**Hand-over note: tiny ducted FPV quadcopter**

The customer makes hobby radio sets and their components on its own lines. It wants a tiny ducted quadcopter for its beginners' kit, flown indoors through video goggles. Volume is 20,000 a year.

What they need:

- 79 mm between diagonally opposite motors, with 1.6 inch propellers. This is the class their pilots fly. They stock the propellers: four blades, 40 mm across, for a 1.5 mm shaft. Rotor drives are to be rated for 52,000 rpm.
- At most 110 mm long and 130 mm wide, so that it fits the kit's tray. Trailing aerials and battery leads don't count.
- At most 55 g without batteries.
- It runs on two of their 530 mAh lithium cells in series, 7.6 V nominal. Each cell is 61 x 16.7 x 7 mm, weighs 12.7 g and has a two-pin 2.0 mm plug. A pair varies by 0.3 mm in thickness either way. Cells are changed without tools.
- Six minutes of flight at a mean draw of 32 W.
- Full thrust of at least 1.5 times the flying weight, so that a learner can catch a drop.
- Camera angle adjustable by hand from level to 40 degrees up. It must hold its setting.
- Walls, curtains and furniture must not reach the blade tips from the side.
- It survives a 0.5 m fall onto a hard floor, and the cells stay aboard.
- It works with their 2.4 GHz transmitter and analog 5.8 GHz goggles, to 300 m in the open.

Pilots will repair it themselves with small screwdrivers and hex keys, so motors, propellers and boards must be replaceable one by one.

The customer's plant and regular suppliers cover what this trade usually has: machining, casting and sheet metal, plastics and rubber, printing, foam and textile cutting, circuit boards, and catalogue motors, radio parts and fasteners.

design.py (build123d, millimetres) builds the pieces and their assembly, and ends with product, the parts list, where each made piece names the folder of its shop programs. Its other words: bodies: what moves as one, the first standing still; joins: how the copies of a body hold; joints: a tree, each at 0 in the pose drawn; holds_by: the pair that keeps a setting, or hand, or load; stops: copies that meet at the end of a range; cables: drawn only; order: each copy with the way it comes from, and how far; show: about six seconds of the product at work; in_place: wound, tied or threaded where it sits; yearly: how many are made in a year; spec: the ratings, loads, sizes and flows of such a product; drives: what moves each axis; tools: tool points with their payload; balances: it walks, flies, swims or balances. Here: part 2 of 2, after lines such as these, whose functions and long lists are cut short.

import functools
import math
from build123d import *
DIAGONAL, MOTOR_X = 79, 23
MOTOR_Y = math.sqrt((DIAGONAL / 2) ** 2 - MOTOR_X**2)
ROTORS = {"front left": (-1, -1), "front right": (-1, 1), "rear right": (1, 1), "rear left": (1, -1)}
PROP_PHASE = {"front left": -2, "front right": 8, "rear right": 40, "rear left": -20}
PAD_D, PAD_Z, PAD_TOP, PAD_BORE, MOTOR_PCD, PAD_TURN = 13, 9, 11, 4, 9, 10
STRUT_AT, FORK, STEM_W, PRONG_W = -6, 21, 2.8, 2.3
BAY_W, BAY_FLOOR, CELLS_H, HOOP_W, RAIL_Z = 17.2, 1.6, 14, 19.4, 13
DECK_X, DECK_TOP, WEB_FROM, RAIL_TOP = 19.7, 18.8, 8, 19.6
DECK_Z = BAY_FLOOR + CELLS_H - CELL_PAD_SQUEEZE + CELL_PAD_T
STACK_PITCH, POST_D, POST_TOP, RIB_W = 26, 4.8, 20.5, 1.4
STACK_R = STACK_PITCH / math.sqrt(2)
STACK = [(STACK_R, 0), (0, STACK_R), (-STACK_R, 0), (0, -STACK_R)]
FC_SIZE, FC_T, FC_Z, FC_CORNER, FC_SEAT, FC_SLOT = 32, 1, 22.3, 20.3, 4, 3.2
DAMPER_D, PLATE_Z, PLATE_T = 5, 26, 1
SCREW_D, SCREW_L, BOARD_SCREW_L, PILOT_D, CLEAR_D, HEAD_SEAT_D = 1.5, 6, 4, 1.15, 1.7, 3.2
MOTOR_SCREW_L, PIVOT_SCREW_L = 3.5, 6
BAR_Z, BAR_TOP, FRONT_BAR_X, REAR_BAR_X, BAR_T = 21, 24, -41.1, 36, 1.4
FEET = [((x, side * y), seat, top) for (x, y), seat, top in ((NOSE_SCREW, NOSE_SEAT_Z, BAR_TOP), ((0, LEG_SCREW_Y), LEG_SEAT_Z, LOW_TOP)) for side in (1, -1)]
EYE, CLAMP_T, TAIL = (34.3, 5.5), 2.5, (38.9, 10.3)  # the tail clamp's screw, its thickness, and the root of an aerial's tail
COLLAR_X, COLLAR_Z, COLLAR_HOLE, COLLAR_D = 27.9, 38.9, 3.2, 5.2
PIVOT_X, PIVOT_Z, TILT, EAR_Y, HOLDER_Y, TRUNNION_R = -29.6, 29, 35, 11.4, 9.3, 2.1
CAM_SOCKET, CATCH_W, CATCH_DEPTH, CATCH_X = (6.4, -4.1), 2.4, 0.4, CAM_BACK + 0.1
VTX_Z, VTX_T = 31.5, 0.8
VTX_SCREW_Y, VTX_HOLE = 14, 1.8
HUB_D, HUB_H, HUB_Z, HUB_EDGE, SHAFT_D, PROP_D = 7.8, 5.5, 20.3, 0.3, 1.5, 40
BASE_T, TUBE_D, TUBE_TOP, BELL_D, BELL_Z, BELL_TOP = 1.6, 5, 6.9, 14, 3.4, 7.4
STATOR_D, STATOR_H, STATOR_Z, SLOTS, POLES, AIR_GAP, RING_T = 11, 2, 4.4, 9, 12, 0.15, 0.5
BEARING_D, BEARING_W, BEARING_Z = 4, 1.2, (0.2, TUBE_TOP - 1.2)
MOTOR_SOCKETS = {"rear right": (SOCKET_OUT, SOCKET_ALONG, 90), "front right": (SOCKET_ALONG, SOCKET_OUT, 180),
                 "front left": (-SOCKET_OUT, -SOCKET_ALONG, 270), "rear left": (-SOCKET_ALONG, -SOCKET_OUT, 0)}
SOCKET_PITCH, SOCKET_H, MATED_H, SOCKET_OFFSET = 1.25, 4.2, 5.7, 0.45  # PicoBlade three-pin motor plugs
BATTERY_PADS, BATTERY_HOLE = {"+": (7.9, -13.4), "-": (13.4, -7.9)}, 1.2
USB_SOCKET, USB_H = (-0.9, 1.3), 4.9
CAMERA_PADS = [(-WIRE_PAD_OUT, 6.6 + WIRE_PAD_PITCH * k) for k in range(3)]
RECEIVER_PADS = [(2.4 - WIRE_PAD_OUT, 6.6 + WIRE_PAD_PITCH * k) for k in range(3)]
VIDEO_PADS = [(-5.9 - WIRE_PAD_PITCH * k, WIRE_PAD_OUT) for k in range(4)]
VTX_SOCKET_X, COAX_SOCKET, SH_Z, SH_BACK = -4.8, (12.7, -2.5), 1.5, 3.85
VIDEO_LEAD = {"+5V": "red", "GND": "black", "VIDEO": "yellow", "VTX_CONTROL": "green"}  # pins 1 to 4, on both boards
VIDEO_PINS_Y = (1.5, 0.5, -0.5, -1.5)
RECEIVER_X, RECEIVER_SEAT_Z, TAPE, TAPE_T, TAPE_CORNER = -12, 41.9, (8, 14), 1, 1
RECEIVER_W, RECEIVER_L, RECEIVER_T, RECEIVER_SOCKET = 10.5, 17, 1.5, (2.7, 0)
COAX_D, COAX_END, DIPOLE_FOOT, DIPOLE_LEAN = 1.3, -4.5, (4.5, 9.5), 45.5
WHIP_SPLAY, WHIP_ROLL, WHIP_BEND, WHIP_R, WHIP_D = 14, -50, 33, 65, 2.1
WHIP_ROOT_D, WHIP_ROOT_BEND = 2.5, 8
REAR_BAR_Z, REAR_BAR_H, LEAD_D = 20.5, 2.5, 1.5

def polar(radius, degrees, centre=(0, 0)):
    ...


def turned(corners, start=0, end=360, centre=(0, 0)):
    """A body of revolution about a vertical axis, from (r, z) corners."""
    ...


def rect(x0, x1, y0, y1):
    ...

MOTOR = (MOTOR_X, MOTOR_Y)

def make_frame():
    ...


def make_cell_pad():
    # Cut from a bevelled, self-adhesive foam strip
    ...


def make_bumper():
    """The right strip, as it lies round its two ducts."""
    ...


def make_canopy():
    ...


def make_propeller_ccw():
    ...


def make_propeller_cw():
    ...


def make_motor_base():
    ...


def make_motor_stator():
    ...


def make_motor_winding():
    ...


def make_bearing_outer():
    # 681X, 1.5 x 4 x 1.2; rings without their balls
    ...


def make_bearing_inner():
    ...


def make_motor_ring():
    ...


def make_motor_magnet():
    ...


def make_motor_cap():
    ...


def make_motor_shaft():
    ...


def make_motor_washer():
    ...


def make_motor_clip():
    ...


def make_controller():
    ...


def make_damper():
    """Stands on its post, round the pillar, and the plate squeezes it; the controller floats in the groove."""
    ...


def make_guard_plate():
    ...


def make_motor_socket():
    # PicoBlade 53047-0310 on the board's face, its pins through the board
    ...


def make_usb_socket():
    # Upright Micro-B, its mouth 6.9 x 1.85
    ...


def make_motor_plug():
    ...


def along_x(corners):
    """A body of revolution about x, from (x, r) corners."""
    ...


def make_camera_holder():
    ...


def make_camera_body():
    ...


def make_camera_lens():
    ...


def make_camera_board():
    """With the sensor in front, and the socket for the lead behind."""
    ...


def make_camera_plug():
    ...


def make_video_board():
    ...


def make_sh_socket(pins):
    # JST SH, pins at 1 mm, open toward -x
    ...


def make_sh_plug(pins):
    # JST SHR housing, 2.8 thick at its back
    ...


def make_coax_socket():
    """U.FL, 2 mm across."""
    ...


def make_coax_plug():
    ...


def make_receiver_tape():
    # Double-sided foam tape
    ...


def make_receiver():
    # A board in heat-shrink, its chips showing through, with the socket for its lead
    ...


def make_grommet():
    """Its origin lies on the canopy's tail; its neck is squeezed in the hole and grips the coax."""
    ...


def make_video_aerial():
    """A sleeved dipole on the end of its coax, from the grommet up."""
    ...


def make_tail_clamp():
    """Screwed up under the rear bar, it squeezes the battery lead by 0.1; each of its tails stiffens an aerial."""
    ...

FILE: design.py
def make_receiver_aerial():
    """Coax and the clamp's tail in heat-shrink, thicker at the root; it starts along x and bends toward z."""
    with BuildPart() as whip:
        for d, bend in ((WHIP_D, WHIP_BEND), (WHIP_ROOT_D, WHIP_ROOT_BEND)):
            with BuildLine(Plane.XZ) as path:
                Line((1.4, 0), (7, 0))
                JernArc(start=(7, 0), tangent=(1, 0), radius=WHIP_R, arc_size=bend)
            with BuildSketch(Plane.YZ.offset(1.4)):
                Circle(d / 2)
            sweep(path=path.wire())
        add(along_x(rect(0, 7, 0, 0.6)), mode=Mode.SUBTRACT)
    return whip.part


def make_battery_socket():
    """PH 2.0, two pins at 2 mm; the wires enter at the origin."""
    with BuildPart() as socket:
        Box(7, 4.6, 3.2, align=(Align.MIN, Align.CENTER, Align.CENTER))
        with Locations((10, 0, 0)):
            Box(6.6, 6, 4.6)
        fillet(socket.edges().filter_by(Axis.X), 0.3)
        with Locations((11, 0, 0)):
            Box(6.6, 5, 3.6, mode=Mode.SUBTRACT)
        with Locations((13, 0, -2)):
            Box(4, 2.2, 2, mode=Mode.SUBTRACT)
        with Locations((9.2, -1, 0), (9.2, 1, 0)):
            Box(3.4, 0.5, 0.5)
    return socket.part


# ---------------------------------------------------------------- screws


def cross_screw(d, length, head_d, head_h, point):
    with BuildPart() as screw:
        add(turned([(0, -length), (d / 2 - 0.4 * point - 0.1, -length), (d / 2, point - length), (d / 2, 0), (head_d / 2, 0), (head_d / 2, 0.55 * head_h), (0.36 * head_d, head_h), (0, head_h)]))
        with BuildSketch(Plane.XY.offset(head_h)):
            Rectangle(0.55 * head_d, 0.4)
            Rectangle(0.4, 0.55 * head_d)
        extrude(amount=-0.6 * head_h, mode=Mode.SUBTRACT)
    return screw.part


def make_tapping_screw(length):
    return cross_screw(SCREW_D, length, 2.8, 1.24, 1.2)


def make_motor_screw():
    return cross_screw(2, MOTOR_SCREW_L, 3.5, 1.3, 0.2)


def make_pivot_screw():
    with BuildPart() as screw:
        add(turned([(0, -PIVOT_SCREW_L), (0.8, -PIVOT_SCREW_L), (1, 0.2 - PIVOT_SCREW_L), (1, 0), (1.8, 0), (1.8, 0.3), (0.95, 1.3, 1.48, 0.9), (0, 1.3)]))
        with BuildSketch(Plane.XY.offset(1.3)):
            RegularPolygon(0.65, 6, major_radius=False)
        extrude(amount=-0.9, mode=Mode.SUBTRACT)
    return screw.part


# ---------------------------------------------------------------- places

MOTORS = [Pos(x * MOTOR_X, y * MOTOR_Y, PAD_TOP) * Rot(0, 0, x * y * PAD_TURN) for x, y in ROTORS.values()]
HUBS = [Pos(x * MOTOR_X, y * MOTOR_Y, HUB_Z) * Rot(0, 0, PROP_PHASE[name]) for name, (x, y) in ROTORS.items()]
UNDER = Rot(180, 0, 0)
CONTROLLER = Pos(0, 0, FC_Z) * Rot(0, 0, 45)
SOCKETS = [CONTROLLER * Pos(*MOTOR_SOCKETS[name][:2]) * Rot(0, 0, MOTOR_SOCKETS[name][2]) * UNDER for name in ROTORS]
CAMERA = Pos(PIVOT_X, 0, PIVOT_Z) * Rot(0, TILT, 0)
VIDEO_SOCKET = Pos(VTX_SOCKET_X, 0, VTX_Z + VTX_T)
RECEIVER = Pos(RECEIVER_X, 0, RECEIVER_SEAT_Z - TAPE_T) * UNDER
RECEIVER_PLUG = RECEIVER * Pos(*RECEIVER_SOCKET, RECEIVER_T)
COAX = Pos(*COAX_SOCKET, VTX_Z) * UNDER
COLLAR = Pos(COLLAR_X, 0, COLLAR_Z)
WHIPS = [Pos(TAIL[0], side * TAIL[1], REAR_BAR_Z + REAR_BAR_H / 2) * Rot(0, 0, side * WHIP_SPLAY) * Rot(side * WHIP_ROLL, 0, 0) for side in (1, -1)]
BATTERY_SOCKETS = [Pos(58, -12, 9.9) * Rot(0, 3, 0) * Rot(-25, 0, 0), Pos(40, 8, 13.4) * Rot(0, 0, 108) * Rot(0, 30, 0)]

if __name__ == "__main__":
    base, stator, winding, outer, inner = make_motor_base(), make_motor_stator(), make_motor_winding(), make_bearing_outer(), make_bearing_inner()
    flux_ring, magnet, cap, shaft, washer, clip = make_motor_ring(), make_motor_magnet(), make_motor_cap(), make_motor_shaft(), make_motor_washer(), make_motor_clip()
    bumper, ccw, cw, damper, socket, plug = make_bumper(), make_propeller_ccw(), make_propeller_cw(), make_damper(), make_motor_socket(), make_motor_plug()
    motor_screw, screw, board_screw, pivot_screw = make_motor_screw(), make_tapping_screw(SCREW_L), make_tapping_screw(BOARD_SCREW_L), make_pivot_screw()
    whip, battery_socket, cell_pad = make_receiver_aerial(), make_battery_socket(), make_cell_pad()
    assembly = Compound(children=[
        make_frame(),  # Frame-1
        *[Rot(0, 0, angle) * bumper for angle in (0, 180)],  # Bumper
        *[Pos(way * DECK_X, 0, DECK_Z) * cell_pad for way in (1, -1)],  # Cell pad
        *[motor * base for motor in MOTORS],  # Motor base
        *[motor * stator for motor in MOTORS],  # Motor stator
        *[motor * winding for motor in MOTORS],  # Motor winding
        *[motor * Pos(0, 0, z) * outer for motor in MOTORS for z in BEARING_Z],  # Motor bearing outer ring
        *[motor * Pos(0, 0, z) * inner for motor in MOTORS for z in BEARING_Z],  # Motor bearing inner ring
        *[motor * flux_ring for motor in MOTORS],  # Motor rotor
        *[motor * Rot(0, 0, k * 360 / POLES) * magnet for motor in MOTORS for k in range(POLES)],  # Motor magnet
        *[motor * cap for motor in MOTORS],  # Motor cap
        *[motor * shaft for motor in MOTORS],  # Motor shaft
        *[motor * washer for motor in MOTORS],  # Motor washer
        *[motor * clip for motor in MOTORS],  # Motor clip
        *[motor * Pos(*polar(MOTOR_PCD / 2, 90 * k), PAD_Z - PAD_TOP) * UNDER * motor_screw for motor in MOTORS for k in range(4)],  # Motor screw
        *[hub * ccw for hub in HUBS[::2]],  # Propeller CCW
        *[hub * cw for hub in HUBS[1::2]],  # Propeller CW
        CONTROLLER * make_controller(),  # Flight controller-1
        CONTROLLER * Pos(*USB_SOCKET) * UNDER * make_usb_socket(),  # USB socket-1
        *[place * socket for place in SOCKETS],  # Motor socket
        *[place * plug for place in SOCKETS],  # Motor plug
        *[Pos(x, y, POST_TOP) * damper for x, y in STACK],  # Damper
        Pos(0, 0, PLATE_Z) * make_guard_plate(),  # Guard plate-1
        *[Pos(x, y, PLATE_Z + PLATE_T) * screw for x, y in STACK],  # Stack screw
        make_canopy(),  # Canopy-1
        *[Pos(*centre, seat) * UNDER * screw for centre, seat, _ in FEET],  # Canopy screw
        CAMERA * make_camera_holder(),  # Camera holder-1
        CAMERA * make_camera_body(),  # Camera body-1
        CAMERA * make_camera_lens(),  # Camera lens-1
        CAMERA * make_camera_board(),  # Camera board-1
        CAMERA * make_camera_plug(),  # Camera plug-1
        *[Pos(PIVOT_X, side * EAR_Y, PIVOT_Z) * Rot(-90 * side, 0, 0) * pivot_screw for side in (1, -1)],  # Pivot screw
        Pos(0, 0, VTX_Z) * make_video_board(),  # Video transmitter-1
        *[Pos(0, side * VTX_SCREW_Y, VTX_Z) * UNDER * board_screw for side in (1, -1)],  # Board screw
        VIDEO_SOCKET * make_sh_socket(4),  # Video socket-1
        VIDEO_SOCKET * make_sh_plug(4),  # Video plug-1
        COAX * make_coax_socket(),  # Coax socket-1
        COAX * make_coax_plug(),  # Coax plug-1
        Pos(RECEIVER_X, 0, RECEIVER_SEAT_Z) * UNDER * make_receiver_tape(),  # Receiver tape-1
        RECEIVER * make_receiver(),  # Receiver-1
        RECEIVER_PLUG * make_sh_plug(3),  # Receiver plug-1
        COLLAR * make_grommet(),  # Aerial grommet-1
        COLLAR * make_video_aerial(),  # Video aerial-1
        Pos(EYE[0], 0, REAR_BAR_Z) * make_tail_clamp(),  # Tail clamp-1
        *[Pos(EYE[0], side * EYE[1], REAR_BAR_Z - CLAMP_T) * UNDER * screw for side in (1, -1)],  # Clamp screw
        *[place * whip for place in WHIPS],  # Receiver aerial
        *[place * battery_socket for place in BATTERY_SOCKETS],  # Battery socket
    ])


# ---------------------------------------------------------------- wiring


INSULATION = {"black": "#1c1c1e", "red": "#e8402f", "white": "#e6e6ea", "yellow": "#d9a514", "green": "#168a66"}


def spot(place, *point):
    return (place * Pos(*point)).position


def wire(d, colour, points, first="frame"):
    """A wire through points; its first point may lie on another body."""
    points = [Vector(p) for p in points]
    ways = [(points[min(k + 1, len(points) - 1)] - points[max(k - 1, 0)]).normalized() for k in range(len(points))]
    return {"d": d, "finish": f"{INSULATION[colour]} plastic", "through": [["frame" if k else first, list(p), list(way)] for k, (p, way) in enumerate(zip(points, ways))]}


def harness(d, colours, starts, route, ends, first="frame", lay=11, step=1.8):
    """Wires that leave their terminals, run twisted along a route and part again."""
    middle = lambda points: sum(points, Vector()) / len(points)
    path = Edge.make_spline([middle(starts), *map(Vector, route), middle(ends)])
    count, radius, wires = round(path.length / step), 0.55 * d / math.sin(math.pi / len(colours)), []
    for k, (colour, start, end) in enumerate(zip(colours, starts, ends)):
        points = []
        for i in range(count + 1):
            place, run = path.location_at(i / count, frame_method=FrameMethod.CORRECTED), path.length * i / count
            near_start, near_end = (0.5 + 0.5 * math.cos(math.pi * min(s / 6, 1)) for s in (run, path.length - run))
            twist = spot(place, *polar(radius, 360 * (run / lay + k / len(colours))), 0) - place.position
            points.append(place.position + (start - middle(starts)) * near_start + (end - middle(ends)) * near_end + twist * max(1 - near_start - near_end, 0))
        wires.append(wire(d, colour, points, first))
    return wires


def pads(places):
    return [spot(CONTROLLER, x, y, FC_T) for x, y in places]


def motor_leads(k):
    x, y = list(ROTORS.values())[k]
    at = lambda r, z, turn=0: Vector(*(way * v for way, v in zip((x, y), polar(r, STRUT_AT + 240 + turn, MOTOR))), z)
    loop = [(8, 16.4, 13.8), (5.8, 18.4, 11.4), (4.6, 16.2, 9.2), (3.8, 13.6, 11.6)] if x < 0 else [(8, 17.6, 14.2), (4.4, 17.6, 13.6), (1.6, 15.6, 12.8), (3.4, 13.6, 12.8)]
    route = [at(6, 13.1), at(8.6, 12.7), at(13, 13.7), at(17.5, 14.6), *[(x * u, y * v, z) for u, v, z in loop], spot(SOCKETS[k], 0, -SOCKET_OFFSET, MATED_H + 2)]
    return harness(1, ["black"] * 3, [at(4.3, 13.8, turn) for turn in (-14, 0, 14)], route, [spot(SOCKETS[k], i * SOCKET_PITCH, -SOCKET_OFFSET, MATED_H) for i in (-1, 0, 1)])


def battery_lead():
    """Two sockets in series; each has lead enough behind the clamp to turn round to its cell's plug."""
    plus, minus = pads(BATTERY_PADS.values())
    pin = lambda k, side, back=0: spot(BATTERY_SOCKETS[k], -back, side, 0)
    to_clamp = lambda pad, side: [pad, pad + (0.4, side * 0.8, 1.3), (18.5, side * 6, 24.4), (23, side * 5.2, 22.8), (28, side * 2.2, 20.4),
                                *[(x, side * LEAD_D / 2, REAR_BAR_Z - LEAD_D / 2) for x in (EYE[0] - 2, REAR_BAR_X)]]
    return [
        wire(LEAD_D, "red", [*to_clamp(plus, -1), (40, -3.2, 18), (44, -8.4, 14.4), (48.5, -12, 11.6), pin(0, -1, 4), pin(0, -1)]),
        wire(LEAD_D, "black", [pin(0, 1), pin(0, 1, 4), (49.5, -9.4, 12.4), (45.8, -4.8, 14.2), (43.4, 0.6, 15), pin(1, -1, 3), pin(1, -1)]),
        wire(LEAD_D, "black", [*to_clamp(minus, 1), (40, 2.6, 19.6), (44.5, 6.2, 19.2), (49.5, 6, 18.6), (51.6, 1.6, 18.2), (48.6, -2, 17.8), (44, -1.4, 17.4), (41, 1.2, 16.6), pin(1, 1, 3), pin(1, 1)]),
    ]


def receiver_coax(side):
    start = spot(RECEIVER, RECEIVER_W / 2, -side * 4, RECEIVER_T / 2)
    end = spot(WHIPS[side < 0], 1.4, 0, 0) + (0, 0, 0.9)
    return wire(0.9, "black", [start, (-3, side * 3.2, 40.2), (3, side * 1.2, 40.2), (11, side * 1, 39), (17, side * 1.8, 36.4), (20.5, side * 2.6, 33.2), (23.5, side * 3.4, 30.2),
                               (28, side * 6, 26.2), (33, side * 9, 24.6), (38, side * 10.4, 24.2), (39.9, side * 10.6, 23.7), end])


# Battery, 7.6 V (8.7 full), 4 A in hover, 14 A at full throttle: two cells in series through the keyed sockets, 22 AWG, to the controller's
#   through pads. It feeds the four 12 A speed controllers, each with three 28 AWG leads and a plug to its motor (4.2 A peak,
#   10 A for a moment with its propeller blocked).
#   There is no fuse: a diode clips surges, and the processor watches the cells' voltage.
# 5 V, 1.7 A, from the controller's step-down converter, which is asked for 0.9 A at most: camera 0.11 A (video to the overlay chip), video transmitter
#   0.43 A at 200 mW, 0.5 at most (video from the overlay chip, control on a serial line), receiver 0.05 A (serial input), and the 3.3 V rail.
# 3.3 V, 0.25 A, from the controller's regulator: processor, inertial sensor, overlay chip, speed controllers' processors.
# Stop: the transmitter's arming switch, or loss of signal, stops all four bridges; unplugging isolates.
# The canopy's three leads, in silicone wire, are over 60 long: they are plugged in with the canopy on its back beside the stack, and then lie in loops on the guard plate.
# The aerials' coax runs unbroken into their sleeves, and the motors' leads into their windings
CABLES = [
    *[lead for k in range(4) for lead in motor_leads(k)],
    *battery_lead(),
    *harness(0.9, ["red", "black", "white"], [spot(CAMERA, CAM_SOCKET[0], CAM_SOCKET[1] + k * SOCKET_PITCH, 7.6) for k in (-1, 0, 1)],
             [(-18, -5, 33.4), (-14.8, -7.8, 32.6), (-10, -11, 30.2), (-4, -12, 28.7), (3, -11.4, 28.4), (6.6, -8.4, 28.3), (5, -4.8, 28.2), (0, -5.2, 28.2), (-6, -8.2, 28.2), (-11.5, -8.8, 28), (-15.2, -7.4, 26.6)],
             pads(CAMERA_PADS), "camera"),
    *harness(0.8, list(VIDEO_LEAD.values()), [spot(VIDEO_SOCKET, -SH_BACK, y, SH_Z) for y in VIDEO_PINS_Y],
             [(-11.6, 0.8, 33.7), (-13.4, 4.2, 32.8), (-11.6, 8.6, 30.6), (-6, 11.4, 28.7), (2, 11.4, 28.4), (6.8, 8.6, 28.3), (5.4, 4.6, 28.2), (0, 4.4, 28.2), (-7, 6.2, 28.2), (-13, 6.6, 28.2), (-16, 6, 26.6)],
             pads(VIDEO_PADS)),
    *harness(0.8, ["red", "black", "yellow"], [spot(RECEIVER_PLUG, -SH_BACK, y, SH_Z) for y in (-1, 0, 1)],
             [(-16, 0, 37.4), (-17.6, -0.2, 34.4), (-15.6, -0.4, 30.8), (-10, 1.6, 28.5), (-3, 1.9, 28.2), (4, 1.9, 28.2), (7.6, -0.4, 28.2), (4, -2.4, 28.1), (-3, -2.4, 28.1), (-9, -3.6, 28.2), (-12.8, -5, 28), (-14.2, -4.9, 25.8)],
             pads(RECEIVER_PADS)),
    wire(COAX_D, "black", [spot(COAX, 4.9, 0, 1.6), (21, -2, 29.8), (24.8, -1, 30.2), (27.3, -0.2, 31.9), spot(COLLAR, 0, 0, COAX_END)]),
    receiver_coax(1), receiver_coax(-1),
]


def copies(name, first=1, count=1):
    return [f"{name}-{first + k}" for k in range(count)]


def motor_fixed(k):
    return [*(f"Motor {part}-{k + 1}" for part in ("base", "stator", "winding")), *copies("Motor bearing outer ring", 2 * k + 1, 2)]


def motor_turning(k):
    return [*(f"Motor {part}-{k + 1}" for part in ("rotor", "cap", "shaft", "washer", "clip")), *copies("Motor bearing inner ring", 2 * k + 1, 2), *copies("Motor magnet", POLES * k + 1, POLES)]


MOTOR_UNIT = "brushless outrunner motor 1102 10000 KV, 2S, 30 W"
PROP_UNIT = "four-blade propeller 1636, 40 mm, for a 1.5 mm shaft"
CAMERA_UNIT = "nano FPV camera 14 x 14, 700 TVL, 2.1 mm lens, 5 V 0.55 W"
PROPS = ["Propeller CCW-1", "Propeller CW-1", "Propeller CCW-2", "Propeller CW-2"]
CAMERA_PARTS = ["Camera body-1", "Camera lens-1", "Camera board-1"]
TILT_UP = 45
UP, DOWN = [0, 0, 1], [0, 0, -1]
LENS_WAY = list(spot(Rot(0, TILT, 0), -1, 0, 0))

product = {
    "name": "Ducted FPV quadcopter drone, 79 mm",
    "yearly": 20000,
    "pieces": {
        "Frame": {"folder": "frame", "material": "PA6", "finish": "black plastic"},
        "Bumper": {"folder": "bumper", "material": "foam", "finish": "#262628 foam"},  # EVA with an adhesive back
        "Cell pad": {"folder": "cell_pad", "material": "foam", "finish": "#262628 foam"},  # the same foam
        "Canopy": {"folder": "canopy", "material": "PC", "finish": "black plastic"},
        "Flight controller": {"folder": "flight_controller", "material": "FR4", "finish": "black plastic"},
        "Video transmitter": {"folder": "video_transmitter", "material": "FR4", "finish": "black plastic"},
        "Damper": {"folder": "damper", "material": "silicone", "finish": "black rubber"},
        "Guard plate": {"folder": "guard_plate", "material": "acrylic", "finish": "clear"},
        "Camera holder": {"folder": "camera_holder", "material": "PC", "finish": "clear"},
        "Tail clamp": {"folder": "tail_clamp", "material": "PA6", "finish": "black plastic"},
        "Aerial grommet": {"folder": "aerial_grommet", "material": "silicone", "finish": "black rubber"},
        "Receiver tape": {"folder": "receiver_tape", "material": "foam", "finish": "grey foam"},
        "Motor base": {"bought": MOTOR_UNIT, "material": "aluminium 7075-T6", "finish": "aluminium", "grams": 0.45,
                       "threads": [{"male": False, "d": 2, "pitch": 0.4, "from": [*polar(MOTOR_PCD / 2, 90 * k), 0], "to": [*polar(MOTOR_PCD / 2, 90 * k), BASE_T]} for k in range(4)]},
        "Motor stator": {"bought": MOTOR_UNIT, "material": "electrical steel M270-35A", "finish": "blackened steel", "grams": 0.55},
        "Motor winding": {"bought": MOTOR_UNIT, "material": "copper", "finish": "copper", "grams": 0.5},
        "Motor bearing outer ring": {"bought": MOTOR_UNIT, "material": "bearing steel 100Cr6", "finish": "steel", "grams": 0.05},
        "Motor bearing inner ring": {"bought": MOTOR_UNIT, "material": "bearing steel 100Cr6", "finish": "steel", "grams": 0.025},
        "Motor rotor": {"bought": MOTOR_UNIT, "material": "steel C45", "finish": "blackened steel", "grams": 0.65},
        "Motor magnet": {"bought": MOTOR_UNIT, "material": "neodymium", "finish": "nickel", "grams": 0.04},
        "Motor cap": {"bought": MOTOR_UNIT, "material": "aluminium 7075-T6", "finish": "#1c1c1e paint", "grams": 0.3},
        "Motor shaft": {"bought": MOTOR_UNIT, "material": "stainless steel 420", "finish": "steel", "grams": 0.2},
        "Motor washer": {"bought": MOTOR_UNIT, "material": "brass C260", "finish": "brass", "grams": 0.005},
        "Motor clip": {"bought": MOTOR_UNIT, "material": "spring steel", "finish": "blackened steel", "grams": 0.01},
        "Propeller CCW": {"bought": f"{PROP_UNIT}, anticlockwise", "material": "PC", "finish": "#2a2a33 plastic", "grams": 0.5},
        "Propeller CW": {"bought": f"{PROP_UNIT}, clockwise", "material": "PC", "finish": "#2a2a33 plastic", "grams": 0.5},
        "Motor socket": {"bought": "1.25 mm three-pin board socket", "material": "PA6", "finish": "#ece6d4 plastic", "grams": 0.08},
        "USB socket": {"bought": "USB Micro-B vertical socket", "material": "stainless steel 304", "finish": "nickel", "grams": 0.25},
        "Motor plug": {"bought": "1.25 mm three-pin plug", "material": "PA6", "finish": "#ece6d4 plastic", "grams": 0.06},
        "Camera body": {"bought": CAMERA_UNIT, "material": "ABS", "finish": "#1c1c1e plastic", "grams": 2.2},
        "Camera lens": {"bought": CAMERA_UNIT, "material": "glass", "finish": "#1d2a33 plastic", "grams": 0.3},
        "Camera board": {"bought": CAMERA_UNIT, "material": "FR4", "finish": "black plastic", "grams": 0.7},
        "Camera plug": {"bought": "1.25 mm three-pin camera plug", "material": "PA6", "finish": "#ece6d4 plastic", "grams": 0.06},
        "Video socket": {"bought": "JST SH four-pin socket", "material": "PA6", "finish": "#ece6d4 plastic", "grams": 0.1},
        "Video plug": {"bought": "JST SH four-pin plug", "material": "PA6", "finish": "#ece6d4 plastic", "grams": 0.06},
        "Receiver plug": {"bought": "JST SH three-pin plug", "material": "PA6", "finish": "#ece6d4 plastic", "grams": 0.05},
        "Coax socket": {"bought": "U.FL socket 50 ohm", "material": "brass C260", "finish": "gold", "grams": 0.02},
        "Coax plug": {"bought": "U.FL plug 50 ohm", "material": "brass C260", "finish": "gold", "grams": 0.06},
        "Receiver": {"bought": "2.4 GHz eight-channel receiver module, 5 V 0.25 W, in heat-shrink", "material": "FR4", "finish": "black rubber", "grams": 1},
        "Video aerial": {"bought": "5.8 GHz sleeve dipole aerial on coax", "material": "brass C260", "finish": "#2c2c30 rubber", "grams": 0.9},
        "Receiver aerial": {"bought": "2.4 GHz coax whip aerial in heat-shrink", "material": "PVC", "finish": "#2c2c30 rubber", "grams": 0.2},
        "Battery socket": {"bought": "PH 2.0 two-pin battery socket, solid pins, on its lead", "material": "PA6", "finish": "white plastic", "grams": 0.25},
        "Motor screw": {"bought": "pan screw M2x3.5, JIS B 1111, with locking patch", "material": "cold-heading steel C10C", "finish": "nickel", "grams": 0.1,
                        "threads": [{"male": True, "d": 2, "pitch": 0.4, "from": [0, 0, 0], "to": [0, 0, -MOTOR_SCREW_L]}]},
        "Pivot screw": {"bought": "button head socket screw M2x6, thread-forming", "material": "stainless steel 304", "finish": "stainless steel", "grams": 0.16,
                        "threads": [{"male": True, "d": 2, "pitch": -0.4, "from": [0, 0, 0], "to": [0, 0, -PIVOT_SCREW_L]}]},
        "Stack screw": {"bought": "TAPPING 1.5x6", "finish": "blackened steel"},
        "Canopy screw": {"bought": "TAPPING 1.5x6", "finish": "blackened steel"},
        "Clamp screw": {"bought": "TAPPING 1.5x6", "finish": "blackened steel"},
        "Board screw": {"bought": "TAPPING 1.5x4", "finish": "blackened steel"},
    },
    "bodies": {
        "frame": ["Frame-1"],
        **{f"{name} rotor": [*motor_turning(k), PROPS[k]] for k, name in enumerate(ROTORS)},
        "camera": ["Camera holder-1", *CAMERA_PARTS, "Camera plug-1", *copies("Pivot screw", 1, 2)],
    },
    "joins": [
        # "press" on a plug is the friction lock of its socket, and "glue" is a foam's own adhesive
        *[[f"Motor shaft-{k + 1}", PROPS[k], "press"] for k in range(4)],
        *[[socket, "Flight controller-1", "solder"] for socket in (*copies("Motor socket", 1, 4), "USB socket-1")],
        *[[f"Motor plug-{k}", f"Motor socket-{k}", "press"] for k in (1, 2, 3, 4)],
        *[[strip, "Frame-1", "glue"] for strip in (*copies("Bumper", 1, 2), *copies("Cell pad", 1, 2))],
        ["Camera body-1", "Camera holder-1", "press"], ["Camera board-1", "Camera holder-1", "snap"], ["Camera plug-1", "Camera board-1", "press"],
        ["Video socket-1", "Video transmitter-1", "solder"], ["Video plug-1", "Video socket-1", "press"],
        ["Coax socket-1", "Video transmitter-1", "solder"], ["Coax plug-1", "Coax socket-1", "press"],
        ["Receiver tape-1", "Canopy-1", "glue"], ["Receiver-1", "Receiver tape-1", "glue"], ["Receiver plug-1", "Receiver-1", "press"],
        ["Aerial grommet-1", "Canopy-1", "snap"], ["Video aerial-1", "Aerial grommet-1", "press"],
        *[[f"Receiver aerial-{k}", "Tail clamp-1", "crimp"] for k in (1, 2)],  # the sleeve is heat-shrunk on the clamp's tail
    ],
    "joints": [
        *[{"name": f"{name} rotor", "type": "hinge", "on": "frame", "moves": f"{name} rotor", "at": list(hub.position), "axis": UP} for name, hub in zip(ROTORS, HUBS)],
        {"name": "camera tilt", "type": "hinge", "on": "frame", "moves": "camera", "at": [PIVOT_X, 0, PIVOT_Z], "axis": [0, 1, 0], "range": [-TILT, TILT_UP - TILT],
         "holds_by": ["Camera holder-1", "Canopy-1"]},  # the screws clamp the ears on the trunnions; the threads that they form lock them
    ],

    "stops": [
        {"joint": "camera tilt", "at": -TILT, "between": ["Camera body-1", "Frame-1"]},
        {"joint": "camera tilt", "at": TILT_UP - TILT, "between": ["Camera body-1", "Canopy-1"]},
    ],
    # 0.95 mN m an ampere: 2.6 A lasting, 4.2 A peak. The speed is the motor's at its lasting torque;
    # its propeller hovers near 27,000 rpm and holds it to about 41,000 at full throttle, where the four lift about 165 g.
    "drives": [{"joint": f"{name} rotor", "by": [f"Motor stator-{k + 1}", f"Motor rotor-{k + 1}"], "rated": 0.0025, "peak": 0.004, "speed": 312000, "brake": False} for k, name in enumerate(ROTORS)],
    "tools": [{"on": "Frame-1", "at": [0, 0, BAY_FLOOR + CELLS_H / 2], "payload_kg": 0.0254}],
    "balances": True,
    "cables": CABLES,
    "order": [
        {"put": ["Frame-1"]},
        {"put": copies("Cell pad", 1, 2), "from": DOWN, "travel": 20},
        *[{"put": [*motor_fixed(k), *motor_turning(k)], "from": UP, "travel": 20} for k in range(4)],
        {"put": copies("Motor screw", 1, 16), "from": DOWN, "travel": 12},
        {"group": "controller", "steps": [
            {"put": ["Flight controller-1"]},
            {"put": [*copies("Motor socket", 1, 4), "USB socket-1"], "from": DOWN, "travel": 5},
            *[{"put": [f"Damper-{k + 1}"], "from": [x / STACK_R, y / STACK_R, 0], "travel": 6} for k, (x, y) in enumerate(STACK)],
        ]},
        {"put": ["@controller"], "from": UP, "travel": 15},
        {"put": ["Guard plate-1"], "from": UP, "travel": 10},
        {"put": copies("Stack screw", 1, 4), "from": UP, "travel": 12},
        {"put": copies("Motor plug", 1, 4), "from": DOWN, "travel": 22},
        {"group": "video", "steps": [
            {"put": ["Video transmitter-1"]},
            {"put": ["Video socket-1"], "from": UP, "travel": 5},
            {"put": ["Coax socket-1"], "from": DOWN, "travel": 5},
        ]},
        {"group": "eye", "steps": [
            {"put": ["Camera holder-1"]},
            {"put": CAMERA_PARTS, "from": [-v for v in LENS_WAY], "travel": 18},
        ]},
        {"group": "mast", "steps": [
            {"put": ["Aerial grommet-1"]},
            {"put": ["Video aerial-1"], "from": UP, "travel": 8},  # plug first, stretching the grommet
        ]},
        {"group": "top", "steps": [
            {"put": ["Canopy-1"]},
            {"put": ["@mast"], "from": UP, "travel": 8},
            {"put": ["Receiver tape-1"], "from": DOWN, "travel": 22},
            {"put": ["Receiver-1"], "from": DOWN, "travel": 22},
            {"put": ["@eye"], "from": DOWN, "travel": 20},
            {"put": ["Pivot screw-1"], "from": [0, 1, 0], "travel": 6},
            {"put": ["Pivot screw-2"], "from": [0, -1, 0], "travel": 6},
            {"put": ["@video"], "from": DOWN, "travel": 20},
            {"put": copies("Board screw", 1, 2), "from": DOWN, "travel": 14},
            {"put": ["Coax plug-1"], "from": DOWN, "travel": 10},
            # the canopy lies on its back beside the stack, and the controller's leads go in through its open underside
            {"put": ["Camera plug-1"], "path": [list(spot(Rot(0, TILT, 0), 0, 0, 3.4)), [4, 0, 0], [0, 0, -15]]},
            {"put": ["Receiver plug-1"], "path": [[-3.6, 0, 0], [0, 0, -20]]},
            {"put": ["Video plug-1"], "path": [[-5, 0, 0], [0, 0, -15]]},
        ]},
        {"put": ["@top"], "from": UP, "travel": 15},
        {"put": copies("Canopy screw", 1, 4), "from": DOWN, "travel": 25},
        {"group": "tail", "steps": [
            {"put": ["Tail clamp-1"]},
            *[{"put": [f"Receiver aerial-{k + 1}"], "from": [*polar(1, side * WHIP_SPLAY), 0], "travel": 10} for k, side in enumerate((1, -1))],
        ]},
        {"put": ["@tail"], "from": DOWN, "travel": 20},
        {"put": copies("Clamp screw", 1, 2), "from": DOWN, "travel": 12},
        {"put": copies("Battery socket", 1, 2), "from": [1, 0, 0], "travel": 20},  # they come with the controller, on their lead
        {"put": copies("Bumper", 1, 2), "in_place": "wound"},  # each strip is laid round its two ducts
        {"put": PROPS, "from": UP, "travel": 8},
    ],
    "show": [
        {"move": {"camera tilt": -TILT}, "seconds": 0.8},
        {"move": {"camera tilt": -5}, "seconds": 0.8},
        *[{"move": {f"{name} rotor": x * y * turns * 360 for name, (x, y) in ROTORS.items()}, "seconds": seconds, "steady": True} for turns, seconds in ((1, 1.4), (8, 3))],
    ],
    # The mass is without cells; the watts are the mean of a flight.
    "spec": {"grams": 48, "volts": 7.6, "watts": 32, "run_hours": 0.1, "size": [None, 114, None], "rpm": 52000},
}
